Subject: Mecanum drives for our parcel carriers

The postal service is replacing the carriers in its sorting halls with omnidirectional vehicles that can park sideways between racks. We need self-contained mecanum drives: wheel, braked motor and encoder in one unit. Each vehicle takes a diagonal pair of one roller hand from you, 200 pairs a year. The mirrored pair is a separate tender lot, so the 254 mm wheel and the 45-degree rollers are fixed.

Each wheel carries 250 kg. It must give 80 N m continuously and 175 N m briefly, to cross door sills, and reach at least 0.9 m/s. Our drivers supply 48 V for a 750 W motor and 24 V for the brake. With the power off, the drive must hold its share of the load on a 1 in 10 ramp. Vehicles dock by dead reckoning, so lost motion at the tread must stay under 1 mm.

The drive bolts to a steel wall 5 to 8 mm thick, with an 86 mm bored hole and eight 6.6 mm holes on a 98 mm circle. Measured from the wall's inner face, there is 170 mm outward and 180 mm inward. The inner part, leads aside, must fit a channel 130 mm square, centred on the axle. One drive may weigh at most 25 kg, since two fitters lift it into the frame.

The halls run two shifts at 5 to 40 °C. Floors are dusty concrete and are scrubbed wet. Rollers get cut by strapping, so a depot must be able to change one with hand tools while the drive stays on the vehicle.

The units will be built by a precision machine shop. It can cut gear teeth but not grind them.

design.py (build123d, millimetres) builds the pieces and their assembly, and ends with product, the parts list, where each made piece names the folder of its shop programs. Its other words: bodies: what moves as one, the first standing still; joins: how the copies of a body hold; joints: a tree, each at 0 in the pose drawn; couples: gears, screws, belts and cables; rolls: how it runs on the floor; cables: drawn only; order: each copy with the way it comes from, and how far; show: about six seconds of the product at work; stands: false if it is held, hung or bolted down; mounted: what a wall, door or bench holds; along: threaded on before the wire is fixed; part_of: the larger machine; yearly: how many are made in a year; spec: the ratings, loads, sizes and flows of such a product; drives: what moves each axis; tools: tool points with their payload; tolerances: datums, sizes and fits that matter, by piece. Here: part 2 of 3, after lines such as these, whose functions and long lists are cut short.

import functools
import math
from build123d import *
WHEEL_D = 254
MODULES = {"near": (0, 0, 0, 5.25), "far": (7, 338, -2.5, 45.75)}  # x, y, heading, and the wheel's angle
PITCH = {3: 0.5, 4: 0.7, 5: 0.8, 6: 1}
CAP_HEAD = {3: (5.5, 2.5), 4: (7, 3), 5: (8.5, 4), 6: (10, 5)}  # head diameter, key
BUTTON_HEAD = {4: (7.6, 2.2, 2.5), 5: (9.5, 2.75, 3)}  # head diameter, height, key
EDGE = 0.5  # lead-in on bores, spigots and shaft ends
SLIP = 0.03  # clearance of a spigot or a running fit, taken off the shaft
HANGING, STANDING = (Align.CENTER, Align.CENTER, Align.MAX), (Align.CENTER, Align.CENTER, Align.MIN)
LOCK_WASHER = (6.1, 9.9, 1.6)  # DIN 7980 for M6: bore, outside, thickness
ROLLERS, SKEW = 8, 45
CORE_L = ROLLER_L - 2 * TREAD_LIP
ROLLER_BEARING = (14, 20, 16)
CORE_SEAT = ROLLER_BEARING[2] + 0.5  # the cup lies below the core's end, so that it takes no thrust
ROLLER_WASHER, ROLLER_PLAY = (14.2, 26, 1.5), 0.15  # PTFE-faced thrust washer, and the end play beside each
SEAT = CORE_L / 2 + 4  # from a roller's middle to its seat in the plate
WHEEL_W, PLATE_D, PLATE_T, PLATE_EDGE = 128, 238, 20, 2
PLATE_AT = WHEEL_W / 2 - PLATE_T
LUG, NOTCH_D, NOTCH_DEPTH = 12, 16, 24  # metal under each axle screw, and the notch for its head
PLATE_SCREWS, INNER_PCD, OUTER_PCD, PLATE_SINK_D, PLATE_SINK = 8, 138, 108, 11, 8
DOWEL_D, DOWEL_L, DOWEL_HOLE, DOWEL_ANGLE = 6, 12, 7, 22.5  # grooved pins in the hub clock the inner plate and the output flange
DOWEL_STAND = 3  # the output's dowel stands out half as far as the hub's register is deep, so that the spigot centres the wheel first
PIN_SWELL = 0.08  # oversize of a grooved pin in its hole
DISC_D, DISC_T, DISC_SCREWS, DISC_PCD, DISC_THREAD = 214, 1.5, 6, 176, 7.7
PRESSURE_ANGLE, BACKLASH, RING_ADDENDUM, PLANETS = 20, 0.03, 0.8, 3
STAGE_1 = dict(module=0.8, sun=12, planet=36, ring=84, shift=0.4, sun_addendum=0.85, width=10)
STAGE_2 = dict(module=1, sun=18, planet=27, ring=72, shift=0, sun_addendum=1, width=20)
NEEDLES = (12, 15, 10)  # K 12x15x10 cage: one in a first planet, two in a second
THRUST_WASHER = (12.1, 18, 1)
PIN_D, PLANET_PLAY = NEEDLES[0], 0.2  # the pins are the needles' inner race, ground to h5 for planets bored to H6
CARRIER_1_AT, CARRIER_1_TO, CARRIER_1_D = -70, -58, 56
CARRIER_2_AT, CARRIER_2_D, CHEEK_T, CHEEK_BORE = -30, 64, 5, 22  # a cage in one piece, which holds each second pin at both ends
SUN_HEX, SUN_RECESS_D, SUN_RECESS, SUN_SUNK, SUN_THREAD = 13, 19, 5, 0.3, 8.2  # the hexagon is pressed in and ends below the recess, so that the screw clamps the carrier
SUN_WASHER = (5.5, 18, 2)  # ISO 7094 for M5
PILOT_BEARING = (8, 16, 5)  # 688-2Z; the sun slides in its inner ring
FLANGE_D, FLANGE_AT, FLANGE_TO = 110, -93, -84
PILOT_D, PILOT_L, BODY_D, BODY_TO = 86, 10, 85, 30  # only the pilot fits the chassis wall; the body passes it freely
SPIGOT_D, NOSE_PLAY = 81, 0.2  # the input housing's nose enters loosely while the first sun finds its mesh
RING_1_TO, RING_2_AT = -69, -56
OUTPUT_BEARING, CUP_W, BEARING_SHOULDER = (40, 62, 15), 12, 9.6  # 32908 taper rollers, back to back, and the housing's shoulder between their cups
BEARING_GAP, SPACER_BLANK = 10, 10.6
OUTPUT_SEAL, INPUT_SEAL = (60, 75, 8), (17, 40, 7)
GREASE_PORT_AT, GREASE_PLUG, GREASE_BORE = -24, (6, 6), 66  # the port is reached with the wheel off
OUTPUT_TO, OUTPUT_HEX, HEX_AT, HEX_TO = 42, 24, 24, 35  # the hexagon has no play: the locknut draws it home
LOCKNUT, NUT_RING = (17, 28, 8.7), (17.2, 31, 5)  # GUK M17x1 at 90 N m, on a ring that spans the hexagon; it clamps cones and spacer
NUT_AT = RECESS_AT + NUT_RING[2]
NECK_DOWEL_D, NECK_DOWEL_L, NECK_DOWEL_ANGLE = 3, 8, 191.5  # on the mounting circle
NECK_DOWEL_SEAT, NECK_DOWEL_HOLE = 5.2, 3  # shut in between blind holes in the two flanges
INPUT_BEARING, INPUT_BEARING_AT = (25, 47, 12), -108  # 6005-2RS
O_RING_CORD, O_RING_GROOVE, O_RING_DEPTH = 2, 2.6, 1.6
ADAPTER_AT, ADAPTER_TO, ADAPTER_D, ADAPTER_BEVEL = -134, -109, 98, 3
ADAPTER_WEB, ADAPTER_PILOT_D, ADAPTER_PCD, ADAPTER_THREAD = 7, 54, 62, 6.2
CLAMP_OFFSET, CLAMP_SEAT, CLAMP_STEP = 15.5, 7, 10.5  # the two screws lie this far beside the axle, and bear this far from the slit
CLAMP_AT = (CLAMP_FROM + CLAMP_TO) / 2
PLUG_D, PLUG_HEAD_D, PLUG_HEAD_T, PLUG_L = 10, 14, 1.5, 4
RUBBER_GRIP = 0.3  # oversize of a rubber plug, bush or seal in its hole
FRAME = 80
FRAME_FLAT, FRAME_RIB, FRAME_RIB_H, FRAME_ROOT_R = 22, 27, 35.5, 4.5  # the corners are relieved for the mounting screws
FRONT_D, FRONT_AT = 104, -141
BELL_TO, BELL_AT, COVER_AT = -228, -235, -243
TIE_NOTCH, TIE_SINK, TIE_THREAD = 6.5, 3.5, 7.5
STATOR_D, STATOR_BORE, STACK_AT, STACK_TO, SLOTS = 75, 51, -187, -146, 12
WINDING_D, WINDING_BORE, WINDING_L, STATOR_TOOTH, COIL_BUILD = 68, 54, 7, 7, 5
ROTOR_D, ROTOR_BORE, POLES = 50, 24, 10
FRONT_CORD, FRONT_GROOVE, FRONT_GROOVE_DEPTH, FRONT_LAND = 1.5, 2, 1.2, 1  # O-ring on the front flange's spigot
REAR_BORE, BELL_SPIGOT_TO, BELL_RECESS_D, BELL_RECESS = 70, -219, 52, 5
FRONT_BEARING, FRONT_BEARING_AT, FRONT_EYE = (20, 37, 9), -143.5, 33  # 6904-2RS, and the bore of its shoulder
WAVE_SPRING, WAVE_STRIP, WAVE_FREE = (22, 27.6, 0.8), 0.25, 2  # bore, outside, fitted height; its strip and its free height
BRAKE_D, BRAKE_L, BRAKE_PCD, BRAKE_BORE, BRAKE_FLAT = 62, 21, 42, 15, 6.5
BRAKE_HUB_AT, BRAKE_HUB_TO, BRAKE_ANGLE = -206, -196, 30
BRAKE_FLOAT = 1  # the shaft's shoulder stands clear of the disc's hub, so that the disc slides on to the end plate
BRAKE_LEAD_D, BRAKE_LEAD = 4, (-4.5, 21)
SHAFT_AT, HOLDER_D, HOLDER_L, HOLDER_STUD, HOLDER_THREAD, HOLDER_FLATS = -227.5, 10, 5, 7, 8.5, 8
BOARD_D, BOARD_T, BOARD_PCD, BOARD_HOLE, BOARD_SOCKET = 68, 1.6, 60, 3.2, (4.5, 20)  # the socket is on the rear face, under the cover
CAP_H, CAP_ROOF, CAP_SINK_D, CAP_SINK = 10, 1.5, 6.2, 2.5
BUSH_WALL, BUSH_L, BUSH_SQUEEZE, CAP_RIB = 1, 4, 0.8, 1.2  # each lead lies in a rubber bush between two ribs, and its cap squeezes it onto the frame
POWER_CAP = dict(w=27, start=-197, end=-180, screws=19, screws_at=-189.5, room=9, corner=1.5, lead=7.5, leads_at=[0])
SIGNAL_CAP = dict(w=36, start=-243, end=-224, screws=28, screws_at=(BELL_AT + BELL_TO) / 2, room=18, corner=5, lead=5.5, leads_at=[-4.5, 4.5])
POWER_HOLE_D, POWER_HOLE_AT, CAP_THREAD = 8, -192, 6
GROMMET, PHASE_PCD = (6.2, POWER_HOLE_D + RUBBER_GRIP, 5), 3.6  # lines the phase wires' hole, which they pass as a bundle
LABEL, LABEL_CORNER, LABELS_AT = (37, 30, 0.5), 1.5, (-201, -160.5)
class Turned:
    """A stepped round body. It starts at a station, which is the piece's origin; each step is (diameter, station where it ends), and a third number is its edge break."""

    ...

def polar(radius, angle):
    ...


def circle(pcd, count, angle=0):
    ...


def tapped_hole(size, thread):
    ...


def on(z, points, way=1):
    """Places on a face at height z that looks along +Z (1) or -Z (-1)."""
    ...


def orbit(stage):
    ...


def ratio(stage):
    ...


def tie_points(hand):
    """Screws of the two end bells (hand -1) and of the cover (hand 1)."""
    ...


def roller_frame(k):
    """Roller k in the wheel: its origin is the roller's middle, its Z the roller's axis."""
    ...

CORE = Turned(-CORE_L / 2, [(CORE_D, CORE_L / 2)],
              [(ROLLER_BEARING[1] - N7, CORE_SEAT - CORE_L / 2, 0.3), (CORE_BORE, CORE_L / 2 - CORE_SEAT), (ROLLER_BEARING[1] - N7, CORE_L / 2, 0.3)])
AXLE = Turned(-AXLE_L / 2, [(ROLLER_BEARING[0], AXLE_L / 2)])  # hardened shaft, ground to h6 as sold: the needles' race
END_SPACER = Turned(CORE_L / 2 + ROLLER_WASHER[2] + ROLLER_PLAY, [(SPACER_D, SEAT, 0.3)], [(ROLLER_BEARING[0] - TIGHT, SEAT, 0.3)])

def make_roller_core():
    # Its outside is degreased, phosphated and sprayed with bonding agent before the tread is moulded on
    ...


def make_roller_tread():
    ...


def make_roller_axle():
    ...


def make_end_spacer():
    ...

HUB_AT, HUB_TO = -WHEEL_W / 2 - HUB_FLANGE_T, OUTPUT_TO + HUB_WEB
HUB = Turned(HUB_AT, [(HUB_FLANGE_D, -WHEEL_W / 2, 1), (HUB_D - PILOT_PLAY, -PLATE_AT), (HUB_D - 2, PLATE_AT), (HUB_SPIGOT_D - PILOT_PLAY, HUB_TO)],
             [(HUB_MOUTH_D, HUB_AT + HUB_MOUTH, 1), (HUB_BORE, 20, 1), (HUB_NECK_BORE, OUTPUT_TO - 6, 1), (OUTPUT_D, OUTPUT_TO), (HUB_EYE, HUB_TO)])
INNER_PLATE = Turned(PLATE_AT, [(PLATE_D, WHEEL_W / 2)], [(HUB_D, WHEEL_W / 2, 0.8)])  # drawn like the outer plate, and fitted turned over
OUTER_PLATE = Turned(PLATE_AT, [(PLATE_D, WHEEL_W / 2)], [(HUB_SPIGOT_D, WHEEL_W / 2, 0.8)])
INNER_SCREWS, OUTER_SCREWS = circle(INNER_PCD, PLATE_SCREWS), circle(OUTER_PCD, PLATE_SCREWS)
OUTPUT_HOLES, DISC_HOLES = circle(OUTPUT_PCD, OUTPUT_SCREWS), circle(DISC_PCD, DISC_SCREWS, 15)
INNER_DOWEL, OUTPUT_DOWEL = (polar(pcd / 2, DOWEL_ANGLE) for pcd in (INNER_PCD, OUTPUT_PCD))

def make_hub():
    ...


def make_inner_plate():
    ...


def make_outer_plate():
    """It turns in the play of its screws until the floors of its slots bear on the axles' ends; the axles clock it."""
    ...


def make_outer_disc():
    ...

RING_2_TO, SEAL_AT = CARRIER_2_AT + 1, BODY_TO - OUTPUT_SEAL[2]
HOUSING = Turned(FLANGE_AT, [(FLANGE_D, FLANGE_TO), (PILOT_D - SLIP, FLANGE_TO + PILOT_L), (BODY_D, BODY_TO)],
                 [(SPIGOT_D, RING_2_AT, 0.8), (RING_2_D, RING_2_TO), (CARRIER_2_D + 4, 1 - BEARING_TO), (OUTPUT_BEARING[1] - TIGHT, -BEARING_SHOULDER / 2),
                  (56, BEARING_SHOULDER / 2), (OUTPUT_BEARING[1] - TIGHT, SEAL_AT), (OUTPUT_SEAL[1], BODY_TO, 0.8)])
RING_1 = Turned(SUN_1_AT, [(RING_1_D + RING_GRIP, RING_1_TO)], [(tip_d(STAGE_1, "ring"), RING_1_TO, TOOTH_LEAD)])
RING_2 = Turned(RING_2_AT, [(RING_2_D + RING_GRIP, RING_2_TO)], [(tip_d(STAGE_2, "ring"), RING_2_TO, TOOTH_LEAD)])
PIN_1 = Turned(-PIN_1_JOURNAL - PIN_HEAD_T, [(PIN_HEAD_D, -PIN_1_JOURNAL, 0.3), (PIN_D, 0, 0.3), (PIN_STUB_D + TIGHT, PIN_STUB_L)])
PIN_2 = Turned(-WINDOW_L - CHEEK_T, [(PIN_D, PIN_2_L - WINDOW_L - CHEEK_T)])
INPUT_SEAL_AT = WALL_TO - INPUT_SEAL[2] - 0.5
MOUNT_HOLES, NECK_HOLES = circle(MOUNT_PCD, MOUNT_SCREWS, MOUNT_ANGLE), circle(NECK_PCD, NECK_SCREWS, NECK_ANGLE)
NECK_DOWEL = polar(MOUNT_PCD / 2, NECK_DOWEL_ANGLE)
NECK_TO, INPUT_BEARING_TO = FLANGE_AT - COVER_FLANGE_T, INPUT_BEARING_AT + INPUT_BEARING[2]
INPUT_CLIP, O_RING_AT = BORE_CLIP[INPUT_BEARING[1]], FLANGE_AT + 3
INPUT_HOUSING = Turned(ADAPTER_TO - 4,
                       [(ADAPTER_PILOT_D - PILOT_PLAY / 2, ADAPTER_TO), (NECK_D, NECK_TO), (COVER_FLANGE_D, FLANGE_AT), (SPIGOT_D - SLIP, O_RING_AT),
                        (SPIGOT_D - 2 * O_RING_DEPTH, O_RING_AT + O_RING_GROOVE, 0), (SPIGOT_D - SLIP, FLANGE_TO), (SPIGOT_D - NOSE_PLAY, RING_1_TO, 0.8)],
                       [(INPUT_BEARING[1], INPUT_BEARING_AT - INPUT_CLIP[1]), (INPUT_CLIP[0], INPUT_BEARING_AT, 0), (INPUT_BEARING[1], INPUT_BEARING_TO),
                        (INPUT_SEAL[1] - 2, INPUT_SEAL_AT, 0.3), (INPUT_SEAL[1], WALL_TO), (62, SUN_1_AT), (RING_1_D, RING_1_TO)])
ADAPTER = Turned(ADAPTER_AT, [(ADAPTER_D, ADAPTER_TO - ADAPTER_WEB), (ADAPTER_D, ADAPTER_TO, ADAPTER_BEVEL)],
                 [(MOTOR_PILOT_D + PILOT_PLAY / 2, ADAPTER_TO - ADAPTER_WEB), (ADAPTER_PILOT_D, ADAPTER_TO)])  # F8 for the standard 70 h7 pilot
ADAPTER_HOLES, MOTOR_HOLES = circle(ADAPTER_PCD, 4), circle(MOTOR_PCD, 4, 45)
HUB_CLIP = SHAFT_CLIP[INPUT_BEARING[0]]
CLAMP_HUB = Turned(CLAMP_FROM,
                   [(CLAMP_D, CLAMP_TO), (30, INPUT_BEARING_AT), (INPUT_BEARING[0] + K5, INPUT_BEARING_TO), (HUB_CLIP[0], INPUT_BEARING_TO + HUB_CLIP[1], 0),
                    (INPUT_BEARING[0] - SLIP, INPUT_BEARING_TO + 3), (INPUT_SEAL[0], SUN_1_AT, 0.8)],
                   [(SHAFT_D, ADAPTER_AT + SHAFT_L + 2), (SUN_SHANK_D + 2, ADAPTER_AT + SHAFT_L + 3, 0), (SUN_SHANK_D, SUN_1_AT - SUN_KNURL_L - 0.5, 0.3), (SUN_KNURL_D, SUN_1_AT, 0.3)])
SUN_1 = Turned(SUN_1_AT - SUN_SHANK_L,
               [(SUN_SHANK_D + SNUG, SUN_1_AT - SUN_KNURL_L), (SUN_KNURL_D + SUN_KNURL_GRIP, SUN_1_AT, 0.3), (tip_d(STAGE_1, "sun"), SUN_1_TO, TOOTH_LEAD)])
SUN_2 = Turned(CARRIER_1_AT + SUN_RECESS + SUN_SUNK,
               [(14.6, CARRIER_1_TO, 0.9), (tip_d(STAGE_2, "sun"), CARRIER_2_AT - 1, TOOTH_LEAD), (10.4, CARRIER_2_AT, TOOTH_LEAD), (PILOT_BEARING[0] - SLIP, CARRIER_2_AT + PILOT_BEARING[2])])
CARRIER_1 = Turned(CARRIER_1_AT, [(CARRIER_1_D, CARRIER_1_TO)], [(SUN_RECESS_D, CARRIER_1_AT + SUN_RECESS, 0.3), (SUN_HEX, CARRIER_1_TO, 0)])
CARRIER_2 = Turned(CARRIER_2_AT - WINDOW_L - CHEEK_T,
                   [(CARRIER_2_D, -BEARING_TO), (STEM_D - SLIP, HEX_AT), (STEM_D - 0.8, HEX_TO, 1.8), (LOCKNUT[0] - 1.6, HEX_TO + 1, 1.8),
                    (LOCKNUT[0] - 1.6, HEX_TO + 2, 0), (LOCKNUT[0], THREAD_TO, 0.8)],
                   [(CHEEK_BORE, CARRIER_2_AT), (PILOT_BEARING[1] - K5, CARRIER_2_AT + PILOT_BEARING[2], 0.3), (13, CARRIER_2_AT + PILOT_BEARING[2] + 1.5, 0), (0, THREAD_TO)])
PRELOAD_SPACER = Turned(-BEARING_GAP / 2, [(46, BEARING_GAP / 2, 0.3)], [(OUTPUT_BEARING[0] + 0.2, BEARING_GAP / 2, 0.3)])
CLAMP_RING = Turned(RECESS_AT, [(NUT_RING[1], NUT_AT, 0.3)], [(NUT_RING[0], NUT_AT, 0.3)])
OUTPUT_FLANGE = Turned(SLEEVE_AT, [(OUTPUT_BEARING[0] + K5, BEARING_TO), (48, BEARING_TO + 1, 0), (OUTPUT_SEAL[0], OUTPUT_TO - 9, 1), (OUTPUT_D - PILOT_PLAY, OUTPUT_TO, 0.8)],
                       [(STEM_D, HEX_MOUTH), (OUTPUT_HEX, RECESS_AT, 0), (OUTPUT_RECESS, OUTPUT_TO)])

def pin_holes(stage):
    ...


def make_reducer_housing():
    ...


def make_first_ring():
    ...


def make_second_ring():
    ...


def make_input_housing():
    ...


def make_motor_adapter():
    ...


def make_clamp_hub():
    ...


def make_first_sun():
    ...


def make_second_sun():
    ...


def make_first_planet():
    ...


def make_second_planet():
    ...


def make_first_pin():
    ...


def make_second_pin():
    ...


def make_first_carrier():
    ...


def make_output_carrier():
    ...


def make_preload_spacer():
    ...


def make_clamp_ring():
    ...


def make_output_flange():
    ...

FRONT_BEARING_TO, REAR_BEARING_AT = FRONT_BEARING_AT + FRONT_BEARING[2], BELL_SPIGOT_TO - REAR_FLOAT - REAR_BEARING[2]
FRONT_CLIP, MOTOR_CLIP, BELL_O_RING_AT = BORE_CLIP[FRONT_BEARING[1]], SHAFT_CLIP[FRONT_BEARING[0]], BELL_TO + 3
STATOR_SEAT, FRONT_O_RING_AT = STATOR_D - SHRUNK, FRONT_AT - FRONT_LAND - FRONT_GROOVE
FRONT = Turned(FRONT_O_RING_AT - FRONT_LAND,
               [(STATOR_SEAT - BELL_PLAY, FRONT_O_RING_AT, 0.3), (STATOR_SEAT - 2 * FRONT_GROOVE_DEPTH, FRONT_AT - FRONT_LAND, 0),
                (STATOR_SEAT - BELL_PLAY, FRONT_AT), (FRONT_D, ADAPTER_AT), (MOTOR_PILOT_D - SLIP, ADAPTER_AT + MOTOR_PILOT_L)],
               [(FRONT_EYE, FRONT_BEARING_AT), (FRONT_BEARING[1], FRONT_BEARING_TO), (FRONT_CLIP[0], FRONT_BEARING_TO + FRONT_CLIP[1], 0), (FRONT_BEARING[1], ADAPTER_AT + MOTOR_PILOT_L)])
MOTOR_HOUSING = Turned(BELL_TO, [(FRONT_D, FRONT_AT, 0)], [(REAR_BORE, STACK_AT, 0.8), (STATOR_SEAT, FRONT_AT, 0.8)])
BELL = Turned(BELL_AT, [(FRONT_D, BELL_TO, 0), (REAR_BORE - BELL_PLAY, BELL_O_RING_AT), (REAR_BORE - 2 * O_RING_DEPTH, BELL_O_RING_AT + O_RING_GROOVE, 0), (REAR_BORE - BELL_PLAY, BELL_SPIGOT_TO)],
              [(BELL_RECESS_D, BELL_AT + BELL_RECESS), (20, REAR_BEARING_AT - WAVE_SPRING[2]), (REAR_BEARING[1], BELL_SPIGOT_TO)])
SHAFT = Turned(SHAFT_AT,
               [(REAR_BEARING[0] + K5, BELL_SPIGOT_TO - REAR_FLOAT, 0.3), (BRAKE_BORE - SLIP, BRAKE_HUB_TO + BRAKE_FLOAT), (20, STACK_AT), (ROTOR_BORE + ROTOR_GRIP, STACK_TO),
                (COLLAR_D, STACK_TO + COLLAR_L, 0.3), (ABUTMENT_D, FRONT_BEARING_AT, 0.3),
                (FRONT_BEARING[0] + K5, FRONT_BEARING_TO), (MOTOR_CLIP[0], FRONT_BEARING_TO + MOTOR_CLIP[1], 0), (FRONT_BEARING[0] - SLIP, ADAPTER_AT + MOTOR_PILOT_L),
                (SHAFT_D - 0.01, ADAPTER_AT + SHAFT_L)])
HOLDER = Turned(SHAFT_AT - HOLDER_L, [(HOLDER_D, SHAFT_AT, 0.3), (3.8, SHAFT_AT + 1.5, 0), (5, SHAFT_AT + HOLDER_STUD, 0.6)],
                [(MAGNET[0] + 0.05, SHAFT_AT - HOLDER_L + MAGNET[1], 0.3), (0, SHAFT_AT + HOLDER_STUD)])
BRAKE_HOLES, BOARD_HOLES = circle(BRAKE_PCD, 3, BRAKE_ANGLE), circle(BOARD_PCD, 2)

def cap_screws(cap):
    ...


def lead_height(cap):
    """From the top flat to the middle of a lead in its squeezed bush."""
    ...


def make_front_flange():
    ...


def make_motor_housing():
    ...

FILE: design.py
def make_motor_shaft():
    with BuildPart() as shaft:
        revolve(SHAFT.section(), Axis.Z)
        with Locations((0, BRAKE_FLAT - SLIP, 0)):  # the flat that drives the brake's disc
            Box(BRAKE_BORE, BRAKE_BORE, SHAFT.z(BRAKE_HUB_TO + BRAKE_FLOAT), align=(Align.CENTER, Align.MIN, Align.MIN), mode=Mode.SUBTRACT)
        with Locations(*on(0, [(0, 0)], -1)):
            add(tapped_hole(5, HOLDER_THREAD), mode=Mode.SUBTRACT)
    return shaft.part


def make_magnet_holder():
    with BuildPart() as holder:
        revolve(HOLDER.section(), Axis.Z)
        Box(HOLDER_D, HOLDER_FLATS, HOLDER.length, align=STANDING, mode=Mode.INTERSECT)
    return holder.part


def make_encoder_board():
    with BuildPart() as board:
        with BuildSketch():
            Circle(BOARD_D / 2)
            with Locations(*BOARD_HOLES):
                Circle(BOARD_HOLE / 2, mode=Mode.SUBTRACT)
        extrude(amount=BOARD_T)
    return board.part


def make_rating_plate():
    with BuildPart() as plate:
        with BuildSketch():
            RectangleRounded(LABEL[0], LABEL[1], LABEL_CORNER)
        extrude(amount=LABEL[2])
    return plate.part


# ================================================================ bought parts
def make_screw(size, length, head="cap"):
    """ISO 4762 cap screw, ISO 7380 button screw or ISO 7045 pan screw."""
    tip = min(0.12 * size, 0.6)
    shank = [(0, -length), (size / 2 - tip, -length), (size / 2, tip - length), (size / 2, 0)]
    d, height, key = {"cap": lambda: (CAP_HEAD[size][0], size, CAP_HEAD[size][1]), "button": lambda: BUTTON_HEAD[size], "pan": lambda: (5.6, 2.4, 0)}[head]()
    with BuildPart() as screw:
        with BuildSketch(Plane.XZ):
            with BuildLine():
                if head == "cap":
                    Polyline(*shank, (d / 2, 0), (d / 2, 0.9 * height), (0.45 * d, height), (0, height), close=True)
                else:
                    rim, crown = (d / 2, height * (0.15 if key else 0.45)), (d * (0.22 if key else 0.29), height)
                    Polyline(crown, (0, height), *shank, (d / 2, 0), rim)
                    RadiusArc(rim, crown, -0.55 * d)
            make_face()
        revolve(axis=Axis.Z)
        with BuildSketch(Plane.XY.offset(height)):
            if key:
                RegularPolygon(key / 2, 6, major_radius=False)
            else:
                Rectangle(size, 0.7)
                Rectangle(0.7, size)
        extrude(amount=-0.55 * height, mode=Mode.SUBTRACT)
    return screw.part


def make_ring(bore, outside, width, edge=0):
    """A washer, a needle cage, or with no bore a dowel or a magnet."""
    with BuildPart() as ring:
        revolve(Turned(0, [(outside, width, edge)], [(bore, width, edge)]).section(), Axis.Z)
    return ring.part


def make_spring_washer():
    """A split washer, pressed flat."""
    with BuildPart() as washer:
        add(make_ring(*LOCK_WASHER))
        Box(LOCK_WASHER[1], 0.6, LOCK_WASHER[2], align=(Align.MIN, Align.CENTER, Align.MIN), mode=Mode.SUBTRACT)
    return washer.part


def make_grooved_pin():
    """The plain half comes first; the ridges of the other half seize in the hub."""
    with BuildPart() as pin:
        revolve(Turned(0, [(DOWEL_D - SLIP, DOWEL_L / 2), (DOWEL_D + PIN_SWELL, DOWEL_L)]).section(), Axis.Z)
    return pin.part


def make_set_screw(size, length):
    """ISO 4026; its origin is the middle of its top face."""
    with BuildPart() as screw:
        Cylinder(size / 2, length, align=HANGING)
        chamfer(screw.faces().sort_by(Axis.Z)[0].edges(), 0.1 * size)
        with BuildSketch():
            RegularPolygon(size / 4, 6, major_radius=False)
        extrude(amount=-0.4 * length, mode=Mode.SUBTRACT)
    return screw.part


def make_lead_bush(cap):
    return make_ring(cap["lead"], cap["lead"] + 2 * BUSH_WALL, BUSH_L)


def make_gear_grease():
    """40 g fill a third of the gear room. Drawn is the half that the gears fling against the wall; the rest lies in teeth, cages and taper bearings"""
    return make_ring(GREASE_BORE, SPIGOT_D, RING_2_AT - RING_1_TO)


def make_wave_spring():
    """Four waves, squeezed to their fitted height."""
    bore, outside, fitted = WAVE_SPRING
    half_wave, rise = (bore + outside) / 8, fitted - WAVE_STRIP
    with BuildPart() as spring:
        with BuildSketch(Plane.XZ):
            with BuildLine():
                sides = [Spline(*((k * half_wave, lift + rise * (k % 2 == 0)) for k in range(-3, 4)), tangents=[(1, 0)] * 7) for lift in (0, WAVE_STRIP)]
                for end in (0, 1):
                    Line(sides[0] @ end, sides[1] @ end)
            make_face()
        extrude(amount=outside, both=True)
        add(make_ring(bore, outside, 2 * fitted + 1).moved(Pos(0, 0, -0.5)), mode=Mode.INTERSECT)
    return spring.part


def make_bearing_ring(bearing, which):
    """The inner ring of a sealed ball bearing, or its outer ring with balls and seals."""
    bore, outside, width = bearing
    split = bore + 0.32 * (outside - bore)
    steps = ([(split, width, 0)], [(bore, width, 0.3)]) if which == "inner" else ([(outside, width, 0.3)], [(split + 0.5, width, 0)])
    with BuildPart() as ring:
        revolve(Turned(0, *steps).section(), Axis.Z)
    return ring.part


def make_taper_ring(which):
    """Cone with its rollers, or cup, of a taper roller bearing; the face that looks toward the other bearing is at z = 0."""
    r, R, width = OUTPUT_BEARING[0] / 2, OUTPUT_BEARING[1] / 2, OUTPUT_BEARING[2]
    small, large, proud = R - 4.5, R - 1.8, (BEARING_GAP - BEARING_SHOULDER) / 2
    cup = [(small, 0), (R - 0.6, 0), (R, 0.6), (R, CUP_W), (large, CUP_W)]
    cone = [(r + 0.6, 0), (r + 3.5, 0), (r + 3.5, 0.8), (small + 0.2, 0.8), (large - 0.03, CUP_W - proud), (r + 5.5, CUP_W + 1.5), (r + 5.5, width), (r + 0.6, width), (r, width - 0.6), (r, 0.6)]
    with BuildPart() as ring:
        with BuildSketch(Plane.XZ):
            with BuildLine():
                Polyline(*(cup if which == "cup" else cone), close=True)
            make_face()
        revolve(axis=Axis.Z)
    return ring.part


def make_circlip(clip):
    """A ring that tapers toward its gap, with a lug and a pliers' hole at each end."""
    groove, _, thickness, free = clip
    way = math.copysign(1, free - groove)
    taper, lug = (free - groove) / 8, groove / 2 + way * 2
    with BuildPart() as ring:
        with BuildSketch():
            Circle(max(groove, free) / 2)
            with Locations((-way * abs(taper), 0)):
                Circle(free / 2 - taper, mode=Mode.INTERSECT if way > 0 else Mode.SUBTRACT)
            with Locations((lug - 0.4, 3), (lug - 0.4, -3)):
                Circle(2)
                Circle(0.9, mode=Mode.SUBTRACT)
            Circle(groove / 2, mode=Mode.SUBTRACT if way > 0 else Mode.INTERSECT)
            Rectangle(groove, 2.4, align=(Align.MIN, Align.CENTER), mode=Mode.SUBTRACT)
        extrude(amount=thickness)
    return ring.part


def make_o_ring(seat, cord=O_RING_CORD):
    """The ring that seals in a bore of that diameter; its groove stretches it."""
    with BuildPart() as ring:
        Torus((seat - cord) / 2, cord / 2)
    return ring.part


def make_shaft_seal(size):
    """Its lip looks toward z = 0."""
    r, R, width = size[0] / 2, size[1] / 2, size[2]
    with BuildPart() as seal:
        with BuildSketch(Plane.XZ):
            with BuildLine():
                Polyline((R - 0.5, 0), (R + RUBBER_GRIP / 2, 0.8), (R + RUBBER_GRIP / 2, width), (r + 0.6, width), (r + 1.2, width - 2), (r - 0.2, 2.2), (r + 1, 1), (r + 2.6, 1), (r + 2.6, width - 2), (R - 2, width - 2), (R - 2, 0), close=True)
            make_face()
        revolve(axis=Axis.Z)
    return seal.part


def make_locknut():
    with BuildPart() as nut:
        revolve(Turned(0, [(LOCKNUT[1], LOCKNUT[2])], [(LOCKNUT[0], LOCKNUT[2], 0)]).section(), Axis.Z)
        with PolarLocations(LOCKNUT[1] / 2, 4):
            Box(4, 4, LOCKNUT[2], align=STANDING, mode=Mode.SUBTRACT)
    return nut.part


def make_access_plug():
    with BuildPart() as plug:
        revolve(Turned(0, [(PLUG_D + RUBBER_GRIP, PLUG_L), (PLUG_HEAD_D, PLUG_L + PLUG_HEAD_T, 0.4)], [(PLUG_D - 2.5, PLUG_L, 0), (0, PLUG_L + PLUG_HEAD_T)]).section(), Axis.Z)
    return plug.part


def make_stator():
    """Laminated stack with a coil on each tooth; the coils' ends stand out of it."""
    stack = STACK_TO - STACK_AT
    with BuildPart() as stator:
        with BuildSketch(Plane.YZ.offset(STATOR_BORE / 2), mode=Mode.PRIVATE) as turn:
            with Locations((0, stack / 2)):
                RectangleRounded(STATOR_TOOTH + 2 * COIL_BUILD, stack + 2 * WINDING_L, COIL_BUILD)
        coil = extrude(turn.sketch, (STATOR_D - STATOR_BORE) / 2, mode=Mode.PRIVATE)
        with PolarLocations(0, SLOTS):
            add(coil)
        with BuildSketch(Plane.XY.offset(-WINDING_L)):  # the coils fill the slots from the teeth's tips to the yoke
            Circle(WINDING_D / 2)
            Circle(WINDING_BORE / 2, mode=Mode.SUBTRACT)
        extrude(amount=stack + 2 * WINDING_L, mode=Mode.INTERSECT)
        with BuildSketch():
            Circle(STATOR_D / 2)
            Circle(STATOR_BORE / 2, mode=Mode.SUBTRACT)
            with PolarLocations(STATOR_BORE / 2, SLOTS, 180 / SLOTS):
                Rectangle(6, 2, mode=Mode.SUBTRACT)
        extrude(amount=stack)
        chamfer(stator.edges().filter_by(GeomType.CIRCLE).group_by(SortBy.RADIUS)[-1].sort_by(Axis.Z)[0], EDGE)
    return stator.part


def make_magnet_rotor():
    with BuildPart() as rotor:
        with BuildSketch():
            Circle(ROTOR_D / 2)
            Circle(ROTOR_BORE / 2, mode=Mode.SUBTRACT)
            with PolarLocations(ROTOR_D / 2, POLES):
                Rectangle(6, 1.5, mode=Mode.SUBTRACT)
        extrude(amount=STACK_TO - STACK_AT)
    return rotor.part


BRAKE_GAP = (BRAKE_L - 5.4, BRAKE_L - 2)  # the disc runs between armature and end plate


def make_brake_body():
    """Magnet with its coil and springs, armature, three posts and end plate."""
    armature = BRAKE_GAP[0] - 2.4
    with BuildPart() as brake:
        revolve(Turned(0, [(BRAKE_D, armature), (BRAKE_D - 2, BRAKE_GAP[0], 0)], [(22, armature - 1), (26, BRAKE_GAP[0], 0)]).section(), Axis.Z)
        with Locations(*on(BRAKE_GAP[0], circle(BRAKE_D - 8, 3, 90))):
            Cylinder(2.5, BRAKE_GAP[1] - BRAKE_GAP[0], align=STANDING)
        with BuildSketch(Plane.XY.offset(BRAKE_GAP[1])):
            Circle(BRAKE_D / 2 - 1)
            Circle(13, mode=Mode.SUBTRACT)
        extrude(amount=BRAKE_L - BRAKE_GAP[1])
        with Locations(*BRAKE_HOLES):
            Cylinder(3 / 2, CAP_THREAD + 1, align=STANDING, mode=Mode.SUBTRACT)
    return brake.part


def make_brake_disc():
    lining = [BELL_SPIGOT_TO + BRAKE_GAP[0] + 0.1, BELL_SPIGOT_TO + BRAKE_GAP[1] - 0.1]
    with BuildPart() as disc:
        revolve(Turned(BRAKE_HUB_AT, [(24, lining[0]), (46, lining[1], 0), (24, BRAKE_HUB_TO)]).section(), Axis.Z)
        with BuildSketch():
            Circle(BRAKE_BORE / 2)
            with Locations((0, BRAKE_FLAT)):
                Rectangle(BRAKE_BORE, BRAKE_BORE, align=(Align.CENTER, Align.MIN), mode=Mode.SUBTRACT)
        extrude(amount=BRAKE_HUB_TO - BRAKE_HUB_AT, mode=Mode.SUBTRACT)
    return disc.part


LEAD_PLUGS = {"Power plug": (20, 42, 3), "Encoder plug": (16, 36, 10), "Brake plug": (12, 30, 2)}  # diameter, length, poles


def make_lead_plug(d, length, poles):
    """A round plug with a key in its mouth; the lead enters at z = 0."""
    with BuildPart() as plug:
        revolve(Turned(0, [(0.6 * d, 0.2 * length), (d, 0.75 * length), (0.8 * d, length)], [(0, 0.8 * length), (0.65 * d, length, 0)]).section(), Axis.Z)
        with Locations(*on(0.8 * length, circle(0.36 * d, poles))):
            Cylinder(0.3 * d / max(poles, 4), 0.15 * length, align=STANDING)
        with Locations((0, 0.33 * d, 0.8 * length)):
            Box(0.12 * d, 0.1 * d, 0.2 * length, align=STANDING)
    return plug.part


# ================================================================ where the copies of one module stand
OVER = Rot(0, 180, 0)
SIDES = (OVER, Rot(0, 0, 0))  # a roller's inner and outer end


def at(station):
    return Pos(0, 0, station)


def cap_place(cap):
    return Pos(0, FRAME / 2, cap["end"]) * Rot(-90, 0, 0)


def bush_places(cap):
    return [Pos(x, FRAME / 2 + lead_height(cap), cap["end"] - CAP_RIB - BUSH_L) for x in cap["leads_at"]]


PLUGS_AT = {"Power plug": (102, -185), "Encoder plug": (64, -205), "Brake plug": (82, -200)}


def plug_point(plug):
    return (PLUGS_AT[plug][0], (LEAD_PLUGS[plug][0] - WHEEL_D) / 2, PLUGS_AT[plug][1])


def stage_layout(stage, name, blank, carrier, face, angle):
    """Pins, washers, cages and planets of one stage, whose carrier's face is at a station and stands at an angle."""
    spin = 1 - stage["ring"] / stage["planet"]
    phase = 0 if stage["planet"] % 2 else 180 / stage["planet"]
    seat, rows = -THRUST_WASHER[2] - PLANET_PLAY / 2 - stage["width"], []
    for k in range(PLANETS):
        turn = angle + 360 * k / PLANETS
        pin, body = Pos(*polar(orbit(stage), turn), face), f"{name.lower()} planet {k + 1}"
        rows += [(f"{name} pin", carrier, [pin * blank.place]),
                 ("Thrust washer", carrier, [pin * at(-THRUST_WASHER[2]), pin * at(seat - THRUST_WASHER[2] - PLANET_PLAY / 2)]),
                 ("Needle cage", body, [pin * at(seat + NEEDLES[2] * n) for n in range(stage["width"] // NEEDLES[2])]),
                 (f"{name} planet", body, [pin * at(seat) * Rot(0, 0, phase + turn * spin)])]
    return rows


def roller_layout(wheel, k):
    frame, body = wheel * roller_frame(k), f"roller {k + 1}"
    ends = lambda s: [frame * side * at(s) for side in SIDES]
    return [("Roller core", body, [frame * CORE.place]), ("Roller tread", body, [frame]),
            ("Roller bearing", body, ends(CORE_L / 2 - CORE_SEAT)), ("Roller washer", body, ends(CORE_L / 2)),
            ("Roller axle", "wheel", [frame * AXLE.place]), ("End spacer", "wheel", ends(END_SPACER.start)),
            ("Spring washer", "wheel", ends(SEAT + LUG)), ("Axle screw", "wheel", ends(SEAT + LUG + LOCK_WASHER[2]))]

def module_layout(angle):
    """Rows of (piece, body, places) for a module whose wheel stands at an angle."""
    wheel, carrier = Rot(0, 0, angle), Rot(0, 0, angle * ratio(STAGE_2))
    turning = lambda places: [wheel * p for p in places]
    opposed = lambda place: [place, Rot(0, 0, 180) * place]
    cap_heads = [Pos(x, FRAME / 2 + CAP_H - CAP_SINK, cap["screws_at"]) * Rot(-90, 0, 0) for cap in (POWER_CAP, SIGNAL_CAP) for x in cap_screws(cap)]
    sun_seat = CARRIER_1_AT + SUN_RECESS - SUN_WASHER[2]
    return [
        ("Hub", "wheel", turning([HUB.place])),
        ("Inner plate", "wheel", turning([OVER * INNER_PLATE.place])),
        ("Outer plate", "wheel", turning([OUTER_PLATE.place])),
        ("Outer disc", "wheel", turning([at(WHEEL_W / 2)])),
        ("Wheel dowel", "wheel", turning([Pos(*INNER_DOWEL, DOWEL_L / 2 - WHEEL_W / 2) * OVER, Pos(*OUTPUT_DOWEL, OUTPUT_TO - DOWEL_STAND)])),
        ("Inner plate screw", "wheel", turning(on(-PLATE_AT - PLATE_SINK, INNER_SCREWS))),
        ("Outer plate screw", "wheel", turning(on(WHEEL_W / 2 - PLATE_SINK, OUTER_SCREWS))),
        ("Hub screw", "wheel", turning(on(HUB_TO, OUTPUT_HOLES))),
        ("Disc screw", "wheel", turning(on(WHEEL_W / 2 + DISC_T, DISC_HOLES))),
        *(row for k in range(ROLLERS) for row in roller_layout(wheel, k)),
        ("Reducer housing", "frame", [HOUSING.place]),
        ("Mounting screw", "frame", on(FLANGE_TO, MOUNT_HOLES)),
        ("Second ring", "frame", [RING_2.place]),
        ("Gear grease", "frame", [at(RING_1_TO)]),
        ("Grease plug", "frame", [Pos(0, BODY_D / 2 - 0.5, GREASE_PORT_AT) * Rot(-90, 0, 0)]),
        ("Output bearing cup", "frame", [side * at(BEARING_SHOULDER / 2) for side in SIDES]),
        ("Output bearing cone", "wheel", [side * at(BEARING_GAP / 2) for side in SIDES]),
        ("Output carrier", "wheel", turning([CARRIER_2.place])),
        ("Preload spacer", "wheel", [PRELOAD_SPACER.place]),
        ("Output seal", "frame", [at(SEAL_AT)]),
        ("Output flange", "wheel", turning([OUTPUT_FLANGE.place])),
        ("Clamp ring", "wheel", [CLAMP_RING.place]),
        ("Locknut", "wheel", turning([at(NUT_AT)])),
        ("Pilot bearing outer", "wheel", [at(CARRIER_2_AT)]),
        ("Pilot bearing inner", "carrier", [at(CARRIER_2_AT)]),
        *stage_layout(STAGE_2, "Second", PIN_2, "wheel", CARRIER_2_AT, angle),
        ("First carrier", "carrier", [carrier * CARRIER_1.place]),
        ("Second sun", "carrier", [carrier * SUN_2.place]),
        ("Sun washer", "carrier", [at(sun_seat)]),
        ("Sun screw", "carrier", on(sun_seat, [(0, 0)], -1)),
        *stage_layout(STAGE_1, "First", PIN_1, "carrier", CARRIER_1_AT, angle * ratio(STAGE_2)),
        ("Input housing", "frame", [INPUT_HOUSING.place]),
        ("First ring", "frame", [RING_1.place]),
        ("Input seal", "frame", [at(INPUT_SEAL_AT + INPUT_SEAL[2]) * OVER]),
        ("Housing O-ring", "frame", [at(O_RING_AT + O_RING_GROOVE / 2)]),
        ("Housing dowel", "frame", [Pos(*NECK_DOWEL, FLANGE_AT + NECK_DOWEL_SEAT - NECK_DOWEL_L)]),
        ("Housing screw", "frame", on(NECK_TO, NECK_HOLES, -1)),
        ("Input bearing outer", "frame", [at(INPUT_BEARING_AT)]),
        ("Input bearing inner", "rotor", [at(INPUT_BEARING_AT)]),
        ("Input bore circlip", "frame", [at(INPUT_BEARING_AT - INPUT_CLIP[2])]),
        ("Input shaft circlip", "rotor", [at(INPUT_BEARING_TO)]),
        ("Clamp hub", "rotor", [CLAMP_HUB.place]),
        ("Clamp screw", "rotor", opposed(Pos(-CLAMP_OFFSET, CLAMP_SEAT, CLAMP_AT) * Rot(-90, 0, 0))),
        ("First sun", "rotor", [SUN_1.place]),
        ("Motor adapter", "frame", [ADAPTER.place]),
        ("Adapter screw", "frame", on(ADAPTER_TO - ADAPTER_WEB, ADAPTER_HOLES, -1)),
        ("Access plug", "frame", opposed(Pos(-CLAMP_OFFSET, FRAME / 2 - PLUG_L, CLAMP_AT) * Rot(-90, 0, 0))),
        ("Motor screw", "frame", on(FRONT_AT, MOTOR_HOLES, -1)),
        ("Front flange", "frame", [FRONT.place]),
        ("Front O-ring", "frame", [at(FRONT_O_RING_AT + FRONT_GROOVE / 2)]),
        ("Front bearing outer", "frame", [at(FRONT_BEARING_AT)]),
        ("Front bearing inner", "rotor", [at(FRONT_BEARING_AT)]),
        ("Front bore circlip", "frame", [at(FRONT_BEARING_TO)]),
        ("Front shaft circlip", "rotor", [at(FRONT_BEARING_TO)]),
        ("Motor housing", "frame", [MOTOR_HOUSING.place]),
        ("Stator", "frame", [at(STACK_AT) * Rot(0, 0, 90)]),
        ("Motor shaft", "rotor", [SHAFT.place]),
        ("Magnet rotor", "rotor", [at(STACK_AT)]),
        ("Brake body", "frame", [at(BELL_SPIGOT_TO)]),
        ("Brake disc", "rotor", [at(BRAKE_HUB_AT)]),
        ("Brake screw", "frame", on(BELL_AT + BELL_RECESS, BRAKE_HOLES, -1)),
        ("Rear bell", "frame", [BELL.place]),
        ("Brake lead sleeve", "frame", [Pos(*BRAKE_LEAD, BELL_AT + BELL_RECESS)]),
        ("Bell O-ring", "frame", [at(BELL_O_RING_AT + O_RING_GROOVE / 2)]),
        ("Rear bearing outer", "frame", [at(REAR_BEARING_AT)]),
        ("Rear bearing inner", "rotor", [at(REAR_BEARING_AT)]),
        ("Wave spring", "frame", [at(REAR_BEARING_AT - WAVE_SPRING[2])]),
        ("Magnet holder", "rotor", [HOLDER.place]),
        ("Encoder magnet", "rotor", [HOLDER.place]),
        ("Encoder board", "frame", [at(BELL_AT - BOARD_T)]),
        ("Board screw", "frame", on(BELL_AT - BOARD_T, BOARD_HOLES, -1)),
        ("Encoder cover", "frame", [at(COVER_AT)]),
        ("Frame screw", "frame", on(ADAPTER_AT - TIE_SINK, tie_points(-1)) + on(BELL_AT + TIE_SINK, tie_points(-1), -1)),
        ("Cover screw", "frame", on(COVER_AT + TIE_SINK + 1, tie_points(1), -1)),
        ("Wire grommet", "frame", [Pos(0, FRAME / 2 - GROMMET[2], POWER_HOLE_AT) * Rot(-90, 0, 0)]),
        ("Power outlet", "frame", [cap_place(POWER_CAP)]),
        ("Signal outlet", "frame", [cap_place(SIGNAL_CAP)]),
        ("Power bush", "frame", bush_places(POWER_CAP)),
        ("Signal bush", "frame", bush_places(SIGNAL_CAP)),
        ("Outlet screw", "frame", cap_heads),
        ("Rating plate", "frame", [Pos(-FRAME / 2, 0, z) * Rot(0, -90, 0) for z in LABELS_AT]),
        *((plug, "frame", [Pos(plug_point(plug)) * OVER]) for plug in LEAD_PLUGS),
    ]


def module_frame(unit):
    x, y, heading, _ = MODULES[unit]
    return Pos(x, y, WHEEL_D / 2) * Rot(0, 0, heading) * Plane.YZ.location


@functools.cache
def layout():
    """Every copy of the pair, by piece: its name, module, body and place."""
    table = {}
    for unit, (*_, angle) in MODULES.items():
        for piece, body, places in module_layout(angle):
            rows = table.setdefault(piece, [])
            for place in places:
                rows.append((f"{piece}-{len(rows) + 1}", unit, body if body == "frame" else f"{unit} {body}", module_frame(unit) * place))
    return table


def copies(name, piece):
    return [row[3] * piece for row in layout()[name]]


# ================================================================ how one module holds together, moves and is wired
def names(unit, piece, body=None):
    return [name for name, u, b, _ in layout()[piece] if u == unit and body in (None, b.removeprefix(unit + " "))]


def point(unit, xyz, inner=Location()):
    return [round(v, 3) for v in (module_frame(unit) * inner * Pos(xyz)).position]


def heading(unit, xyz, inner=Location()):
    return [round(v, 6) for v in ((module_frame(unit) * inner * Pos(Vector(xyz).normalized())).position - (module_frame(unit) * inner).position)]


def roller_place(unit, k):
    return Rot(0, 0, MODULES[unit][3]) * roller_frame(k)


def stages(unit):
    """Name, sizes, carrier body and piece, ring and sun of each planetary stage, from the wheel back to the motor."""
    return [("Second", STAGE_2, "wheel", "Output carrier", "Second ring", "carrier"), ("First", STAGE_1, "carrier", "First carrier", "First ring", "rotor")]


def bodies():
    table = {"frame": []}
    for rows in layout().values():
        for name, _, body, _ in rows:
            table.setdefault(body, []).append(name)
    return table


def joins(unit):
    def pairs(a, b, how):
        first, second = names(unit, a), names(unit, b)
        return [[name, second[k * len(second) // len(first)], how] for k, name in enumerate(first)]

    pressed = [("Roller bearing", "Roller core"), ("End spacer", "Roller axle"), ("Wheel dowel", "Hub"), ("Output bearing cup", "Reducer housing"), ("Output bearing cone", "Output flange"),
               ("Output seal", "Reducer housing"), ("Second ring", "Reducer housing"), ("Pilot bearing outer", "Output carrier"), ("Second pin", "Output carrier"),
               ("Second sun", "First carrier"), ("First pin", "First carrier"), ("Housing dowel", "Reducer housing"), ("First ring", "Input housing"), ("Input seal", "Input housing"),
               ("Input bearing inner", "Clamp hub"), ("First sun", "Clamp hub"), ("Access plug", "Motor adapter"),
               ("Front bearing inner", "Motor shaft"), ("Rear bearing inner", "Motor shaft"), ("Stator", "Motor housing"), ("Magnet rotor", "Motor shaft"),
               ("Wire grommet", "Motor housing"), ("Brake lead sleeve", "Rear bell")]
    clipped = [("Input bore circlip", "Input housing"), ("Input shaft circlip", "Clamp hub"), ("Front bore circlip", "Front flange"), ("Front shaft circlip", "Motor shaft")]
    glued = [("Encoder magnet", "Magnet holder"), ("Rating plate", "Motor housing")]
    ways = {"press": pressed, "snap": clipped, "glue": glued, "overmould": [("Roller tread", "Roller core")], "clamp": [("Clamp hub", "Motor shaft")]}
    return [join for how, listed in ways.items() for a, b in listed for join in pairs(a, b, how)]


def joints(unit):
    def hinge(name, parent, xyz, inner=Location()):
        return {"name": f"{unit} {name}", "type": "hinge", "on": parent if parent == "frame" else f"{unit} {parent}", "moves": f"{unit} {name}",
                "at": point(unit, xyz, inner), "axis": heading(unit, (0, 0, 1), inner)}

    angle = MODULES[unit][3]
    return [hinge("wheel", "frame", (0, 0, 0)), hinge("carrier", "frame", (0, 0, CARRIER_2_AT + PILOT_BEARING[2] / 2)), hinge("rotor", "frame", (0, 0, FRONT_BEARING_AT)),
            *(hinge(f"roller {k + 1}", "wheel", (0, 0, 0), roller_place(unit, k)) for k in range(ROLLERS)),
            *(hinge(f"second planet {k + 1}", "wheel", (*p, CARRIER_2_AT - STAGE_2["width"] / 2), Rot(0, 0, angle)) for k, p in enumerate(pin_holes(STAGE_2))),
            *(hinge(f"first planet {k + 1}", "carrier", (*p, CARRIER_1_AT - STAGE_1["width"] / 2), Rot(0, 0, angle * ratio(STAGE_2))) for k, p in enumerate(pin_holes(STAGE_1)))]


def couples(unit):
    rows = []
    for name, stage, carrier, _, ring, sun in stages(unit):
        planets = names(unit, f"{name} planet")
        rows += [{"follows": f"{unit} {name.lower()} planet {k + 1}", "drive": f"{unit} {carrier}", "ratio": -stage["ring"] / stage["planet"],
                  "between": [gear, *names(unit, ring)], "planet": True} for k, gear in enumerate(planets)]
        rows.append({"follows": f"{unit} {sun}", "drive": f"{unit} {carrier}", "ratio": ratio(stage), "between": [*names(unit, f"{name} sun"), planets[0]], "planet": True})
    return rows


def cables(unit):
    def cable(d, finish, *way):
        return {"d": d, "finish": finish, "through": [["frame", point(unit, p), heading(unit, v)] for p, v in way]}

    up, down, forward, back = (0, 1, 0), (0, -1, 0), (0, 0, 1), (0, 0, -1)
    lead_y = lambda cap: FRAME / 2 + lead_height(cap)
    mouth = lambda cap, x: ((x, lead_y(cap), cap["end"] - CAP_RIB - BUSH_L), forward)
    (power_x,), (brake_x, encoder_x) = POWER_CAP["leads_at"], SIGNAL_CAP["leads_at"]
    rows = []
    for plug, cap, x, bend in (("Power plug", POWER_CAP, power_x, 26), ("Encoder plug", SIGNAL_CAP, encoder_x, 20), ("Brake plug", SIGNAL_CAP, brake_x, 26)):
        d, turned, end = cap["lead"], cap["end"] + bend, plug_point(plug)
        over_rib, down_side = (FRAME_RIB + 0.4 * d, FRAME_RIB_H + 0.55 * d, turned), (FRAME / 2 + 0.9 * d, 8, turned)
        rows.append(cable(d, "black rubber", mouth(cap, x), ((x, lead_y(cap), cap["end"]), forward), (over_rib, (1, -0.75, 0)), (down_side, down),
                          ((end[0] - 6, end[1] + 40, end[2] + 40), (0.25, -1, 0)), (end, back)))
    for (x, z), (mouth_x, colour) in zip(circle(PHASE_PCD, 3, 150), ((-2.3, "red"), (0, "yellow"), (2.3, "blue"))):
        rows.append(cable(2.2, f"{colour} plastic", ((x, WINDING_D / 2, POWER_HOLE_AT + z), up), ((x, lead_y(POWER_CAP) - 7, POWER_HOLE_AT + z), up), mouth(POWER_CAP, mouth_x)))
    behind_board, room = BELL_AT - BOARD_T - 1.5, BELL_AT + 1
    rows.append(cable(1.6, "grey plastic", ((encoder_x, BOARD_SOCKET[1] + 3, behind_board), up), ((encoder_x, BOARD_D / 2 + 2, behind_board), up), mouth(SIGNAL_CAP, encoder_x)))
    x, y = BRAKE_LEAD
    rows.append(cable(1.6, "brown plastic", ((x, y, BELL_SPIGOT_TO), back), ((x, y, room + 5), back), ((x, y + 5, room), up), ((x, lead_y(SIGNAL_CAP) - 5, room), up), mouth(SIGNAL_CAP, brake_x)))
    return rows


def order(unit):
    def put(what, way=None, travel=30, inner=Location(), **more):
        """One step. A piece's name stands for all its copies in this module."""
        listed = [n for item in ([what] if isinstance(what, str) else what) for n in (names(unit, item) if item in layout() else [item])]
        return {"put": listed, **({"from": heading(unit, way, inner), "travel": travel} if way else {}), **more}

    def group(name, steps, *way):
        return [{"group": f"{unit} {name}", "steps": steps}, put(f"@{unit} {name}", *way)]

    wheel_side, motor_side, top, below = (0, 0, 1), (0, 0, -1), (0, 1, 0), (0, -1, 0)
    both = lambda name: [f"{name} inner", f"{name} outer"]

    def roller(k):
        place, ends = roller_place(unit, k), lambda piece: names(unit, piece)[2 * k:2 * k + 2]
        own = lambda piece: names(unit, piece)[k]
        from_both_ends = lambda piece, travel: [put(name, way, travel, place) for name, way in zip(ends(piece), (motor_side, wheel_side))]
        steps = [put(own("Roller core")), put(own("Roller tread"), in_place="poured"), *from_both_ends("Roller bearing", 25), put(own("Roller axle"), wheel_side, 145, place),
                 *from_both_ends("Roller washer", 12), *from_both_ends("End spacer", 10)]
        return [*group(f"roller set {k + 1}", steps, wheel_side, 140, place), *axle_screw(k, 0)]

    def axle_screw(k, end):
        return [put(names(unit, piece)[2 * k + end], (motor_side, wheel_side)[end], 45, roller_place(unit, k)) for piece in ("Spring washer", "Axle screw")]

    def planet_parts(name, k, first):
        """A planet's washer at the motor's side, its cages, itself, and its washer at the wheel's side."""
        washers = names(unit, "Thrust washer")[first + 2 * k:first + 2 * k + 2]
        return washers[1], names(unit, "Needle cage", f"{name.lower()} planet {k + 1}"), names(unit, f"{name} planet")[k], washers[0]

    def first_planet(k):
        behind, cages, gear, before = planet_parts("First", k, 2 * PLANETS)
        return group(f"first planet {k + 1} set", [put(names(unit, "First pin")[k]), *(put(piece, wheel_side, 40) for piece in (behind, *cages, gear, before))], motor_side, 20)

    def second_planet(k):
        """It slides into its window with a greased washer on each face; then the pin is pressed in, flush with the cheek."""
        behind, cages, gear, before = planet_parts("Second", k, 0)
        window = ((1, 0, 0), 35, Rot(0, 0, MODULES[unit][3] + 360 * k / PLANETS))
        return [put([behind, before], *window), *group(f"second planet {k + 1} set", [put(gear), *(put(cage, wheel_side, 25) for cage in cages)], *window),
                put(names(unit, "Second pin")[k], motor_side, 40)]

    cups, cones, plugs = names(unit, "Output bearing cup"), names(unit, "Output bearing cone"), names(unit, "Access plug")
    dowels, frame_screws, clamp_screws = names(unit, "Wheel dowel"), names(unit, "Frame screw"), names(unit, "Clamp screw")
    # With both cups in the housing, the gap between the loose cones is gauged and the spacer is ground to spacer_length(); only then are the cones greased and pressed on.
    output_shaft = [put("Output flange"), put(cones[1], motor_side, 45), put("Preload spacer", motor_side, 30)]
    # Each stage is guided by its pilot and turned by hand until its chamfered teeth slide into mesh; no tooth is under a press force before it has meshed.
    output_carrier = [put("Output carrier"), put(both("Pilot bearing"), motor_side, 40), *(step for k in range(PLANETS) for step in second_planet(k))]
    first_carrier = [put("First carrier"), put("Second sun", wheel_side, 15), put("Sun washer", motor_side, 10), put("Sun screw", motor_side, 20), *(step for k in range(PLANETS) for step in first_planet(k))]
    input_end = [put("Input housing"), put("First ring", wheel_side, 20), put(both("Input bearing"), motor_side, 25), put("Input bore circlip", motor_side, 15),
                 *group("input shaft", [put("Clamp hub"), put("First sun", wheel_side, 20)], motor_side, 50),
                 put("Input shaft circlip", wheel_side, 30), put("Input seal", wheel_side, 30), put("Housing O-ring", wheel_side, 30)]
    rotor = [put("Motor shaft"), put("Magnet rotor", motor_side, 90), put("Magnet holder", motor_side, 12), put("Encoder magnet", motor_side, 6)]
    rear_end = [put("Rear bell"), put("Brake lead sleeve", wheel_side, 15), put("Bell O-ring", wheel_side, 12), put("Wave spring", wheel_side, 12), put(both("Rear bearing"), wheel_side, 12),
                put(["Brake body", "Brake disc"], wheel_side, 10), put("Brake screw", motor_side, 25)]
    # Stator and brake come with flying leads, which are drawn through their grommets as they go in; they are sleeved and get their plugs last, so the motor holds no splice.
    # While the cover is off, the encoder's lead is plugged into the board's rear face and the encoder is zeroed: with the brake released, a direct current from U to V and W
    # pulls the rotor onto a pole, and that angle is burnt into the sensor through the pads beside the socket.
    motor = [put("Front flange"), put("Front O-ring", motor_side, 10), put(both("Front bearing"), wheel_side, 20), put("Front bore circlip", wheel_side, 10), *group("rotor set", rotor, motor_side, 55),
             put("Front shaft circlip", wheel_side, 40), *group("wound frame", [put("Motor housing"), put("Wire grommet", top, 10), put("Stator", wheel_side, 60)], motor_side, 100), put(frame_screws[:4], wheel_side, 20),
             *group("rear end", rear_end, motor_side, 45), put(frame_screws[4:], motor_side, 20), put("Encoder board", motor_side, 10), put("Board screw", motor_side, 12),
             put(["Power bush", "Signal bush"], top, 15), put(["Power outlet", "Signal outlet"], top, 15), put("Outlet screw", top, 20),
             put("Encoder cover", motor_side, 10), put("Cover screw", motor_side, 20), put("Rating plate", (-1, 0, 0), 10)]
    wheel = [put("Hub"), put(dowels[0], motor_side, 20), put(dowels[1], wheel_side, 20), put("Inner plate", wheel_side, 130), put("Inner plate screw", wheel_side, 130), *(step for k in range(ROLLERS) for step in roller(k)),
             put("Outer plate", wheel_side, 30), put("Outer plate screw", wheel_side, 30), *(step for k in range(ROLLERS) for step in axle_screw(k, 1))]
    return [put("Reducer housing", top, 10), put("Second ring", motor_side, 70), put(cups[0], motor_side, 100), put(cups[1], wheel_side, 35), put("Output seal", wheel_side, 15),
            *group("output shaft", output_shaft, wheel_side, 55), put(cones[0], motor_side, 100), *group("output stage", output_carrier, motor_side, 150),
            put("Clamp ring", wheel_side, 20), put("Locknut", wheel_side, 15),
            *group("first stage", first_carrier, motor_side, 75), put("Housing dowel", motor_side, 15), *group("input end", input_end, motor_side, 35), put("Housing screw", motor_side, 35),
            put("Gear grease", in_place="poured"), put("Grease plug", top, 15), put("Motor adapter", motor_side, 25), put("Adapter screw", motor_side, 35), *group("motor", motor, motor_side, 40), put("Motor screw", motor_side, 120),
            put(clamp_screws[0], top, 55), put(clamp_screws[1], below, 55), put(plugs[0], top, 10), put(plugs[1], below, 10), put("Mounting screw", wheel_side, 145),
            *group("wheel set", wheel, wheel_side, 130), put("Hub screw", wheel_side, 35), put("Outer disc", wheel_side, 10), put("Disc screw", wheel_side, 15), put(list(LEAD_PLUGS), top, 20)]


def loads(unit):
    """The floor under the lowest roller, and the peak torque at the wheel."""
    lowest = round((180 - MODULES[unit][3]) * ROLLERS / 360) % ROLLERS
    return [{"on": names(unit, "Roller tread")[lowest], "newtons": round(PAYLOAD * 9.81), "way": [0, 0, 1]}, {"joint": f"{unit} wheel", "newton_metres": PEAK_TORQUE}]


def for_each_module(rows):
    return [row for unit in MODULES for row in rows(unit)]


def made(name, material, finish, **more):
    return {name: {"folder": name.lower().replace(" ", "_"), "material": material, "finish": finish, **more}}


def thread(male, d, start, end, pitch=None):
    return {"male": male, "d": d, "pitch": pitch or PITCH[d], "from": list(start), "to": list(end)}


def bearing(name, label, grams):
    return {f"{name} inner": {"bought": label, "finish": "steel", "grams": round(grams / 3)}, f"{name} outer": {"bought": label, "finish": "steel", "grams": grams - round(grams / 3)}}


def bought(label, finish="steel", **more):
    return {"bought": label, "finish": finish, **more}


ALUMINIUM, ALLOY_STEEL, GEAR_STEEL = "aluminium 6061-T6", "alloy steel 42CrMo4", "case-hardening steel 16MnCr5"  # 42CrMo4 is bought quenched and tempered
BLACK, BLACK_STEEL, BRIGHT = "black anodised", "blackened steel", "stainless steel"
MOTOR_RATED, MOTOR_RPM, EFFICIENCY = 2.39, 3000, 0.94
RATIO = ratio(STAGE_1) * ratio(STAGE_2)
PAYLOAD, PEAK_TORQUE = 250, 175  # kg on one wheel; N m, to which the driver limits the current

if __name__ == "__main__":
    assembly = Compound(children=[
        *copies("Reducer housing", make_reducer_housing()),  # Reducer housing
        *copies("Hub", make_hub()),  # Hub
        *copies("Inner plate", make_inner_plate()),  # Inner plate
        *copies("Outer plate", make_outer_plate()),  # Outer plate
        *copies("Outer disc", make_outer_disc()),  # Outer disc
        *copies("Roller tread", make_roller_tread()),  # Roller tread
        *copies("Roller core", make_roller_core()),  # Roller core
        *copies("Roller axle", make_roller_axle()),  # Roller axle
        *copies("End spacer", make_end_spacer()),  # End spacer
        *copies("Roller bearing", make_ring(ROLLER_BEARING[0] + SLIP, *ROLLER_BEARING[1:], 0.3)),  # Roller bearing
        *copies("Roller washer", make_ring(*ROLLER_WASHER)),  # Roller washer
        *copies("Spring washer", make_spring_washer()),  # Spring washer
        *copies("Axle screw", make_screw(6, 20)),  # Axle screw
        *copies("Wheel dowel", make_grooved_pin()),  # Wheel dowel
        *copies("Inner plate screw", make_screw(6, 20)),  # Inner plate screw
        *copies("Outer plate screw", make_screw(6, 25)),  # Outer plate screw
        *copies("Hub screw", make_screw(6, 20)),  # Hub screw
        *copies("Disc screw", make_screw(4, 8, "button")),  # Disc screw
        *copies("Mounting screw", make_screw(6, 16)),  # Mounting screw
        *copies("Second ring", make_second_ring()),  # Second ring
        *copies("Gear grease", make_gear_grease()),  # Gear grease
        *copies("Grease plug", make_set_screw(*GREASE_PLUG)),  # Grease plug
        *copies("Output bearing cup", make_taper_ring("cup")),  # Output bearing cup
        *copies("Output bearing cone", make_taper_ring("cone")),  # Output bearing cone
        *copies("Output carrier", make_output_carrier()),  # Output carrier
        *copies("Preload spacer", make_preload_spacer()),  # Preload spacer

        *copies("Output seal", make_shaft_seal(OUTPUT_SEAL)),  # Output seal
        *copies("Output flange", make_output_flange()),  # Output flange
        *copies("Clamp ring", make_clamp_ring()),  # Clamp ring
        *copies("Locknut", make_locknut()),  # Locknut
        *copies("Pilot bearing inner", make_bearing_ring(PILOT_BEARING, "inner")),  # Pilot bearing inner
        *copies("Pilot bearing outer", make_bearing_ring(PILOT_BEARING, "outer")),  # Pilot bearing outer
        *copies("Second planet", make_second_planet()),  # Second planet
        *copies("Second pin", make_second_pin()),  # Second pin
        *copies("Second sun", make_second_sun()),  # Second sun
        *copies("Sun washer", make_ring(*SUN_WASHER)),  # Sun washer
        *copies("Sun screw", make_screw(5, 8, "button")),  # Sun screw
        *copies("First carrier", make_first_carrier()),  # First carrier
        *copies("First planet", make_first_planet()),  # First planet
        *copies("First pin", make_first_pin()),  # First pin
        *copies("First sun", make_first_sun()),  # First sun
        *copies("Needle cage", make_ring(*NEEDLES, 0.3)),  # Needle cage
        *copies("Thrust washer", make_ring(*THRUST_WASHER)),  # Thrust washer
        *copies("Input housing", make_input_housing()),  # Input housing
        *copies("First ring", make_first_ring()),  # First ring
        *copies("Input seal", make_shaft_seal(INPUT_SEAL)),  # Input seal
        *copies("Housing O-ring", make_o_ring(SPIGOT_D)),  # Housing O-ring
        *copies("Housing dowel", make_ring(0, NECK_DOWEL_D, NECK_DOWEL_L, 0.3)),  # Housing dowel
        *copies("Housing screw", make_screw(5, 12)),  # Housing screw
        *copies("Input bearing inner", make_bearing_ring(INPUT_BEARING, "inner")),  # Input bearing inner
        *copies("Input bearing outer", make_bearing_ring(INPUT_BEARING, "outer")),  # Input bearing outer
        *copies("Input bore circlip", make_circlip(INPUT_CLIP)),  # Input bore circlip
        *copies("Input shaft circlip", make_circlip(HUB_CLIP)),  # Input shaft circlip
        *copies("Clamp hub", make_clamp_hub()),  # Clamp hub
        *copies("Clamp screw", make_screw(5, 16)),  # Clamp screw
        *copies("Motor adapter", make_motor_adapter()),  # Motor adapter
        *copies("Adapter screw", make_screw(4, 12)),  # Adapter screw
        *copies("Access plug", make_access_plug()),  # Access plug
        *copies("Motor screw", make_screw(5, 16)),  # Motor screw
        *copies("Front flange", make_front_flange()),  # Front flange
        *copies("Front O-ring", make_o_ring(STATOR_SEAT, FRONT_CORD)),  # Front O-ring
        *copies("Front bearing inner", make_bearing_ring(FRONT_BEARING, "inner")),  # Front bearing inner
        *copies("Front bearing outer", make_bearing_ring(FRONT_BEARING, "outer")),  # Front bearing outer
        *copies("Front bore circlip", make_circlip(FRONT_CLIP)),  # Front bore circlip
        *copies("Front shaft circlip", make_circlip(MOTOR_CLIP)),  # Front shaft circlip
        *copies("Motor housing", make_motor_housing()),  # Motor housing
        *copies("Stator", make_stator()),  # Stator
        *copies("Motor shaft", make_motor_shaft()),  # Motor shaft
        *copies("Magnet rotor", make_magnet_rotor()),  # Magnet rotor
        *copies("Brake body", make_brake_body()),  # Brake body
        *copies("Brake disc", make_brake_disc()),  # Brake disc
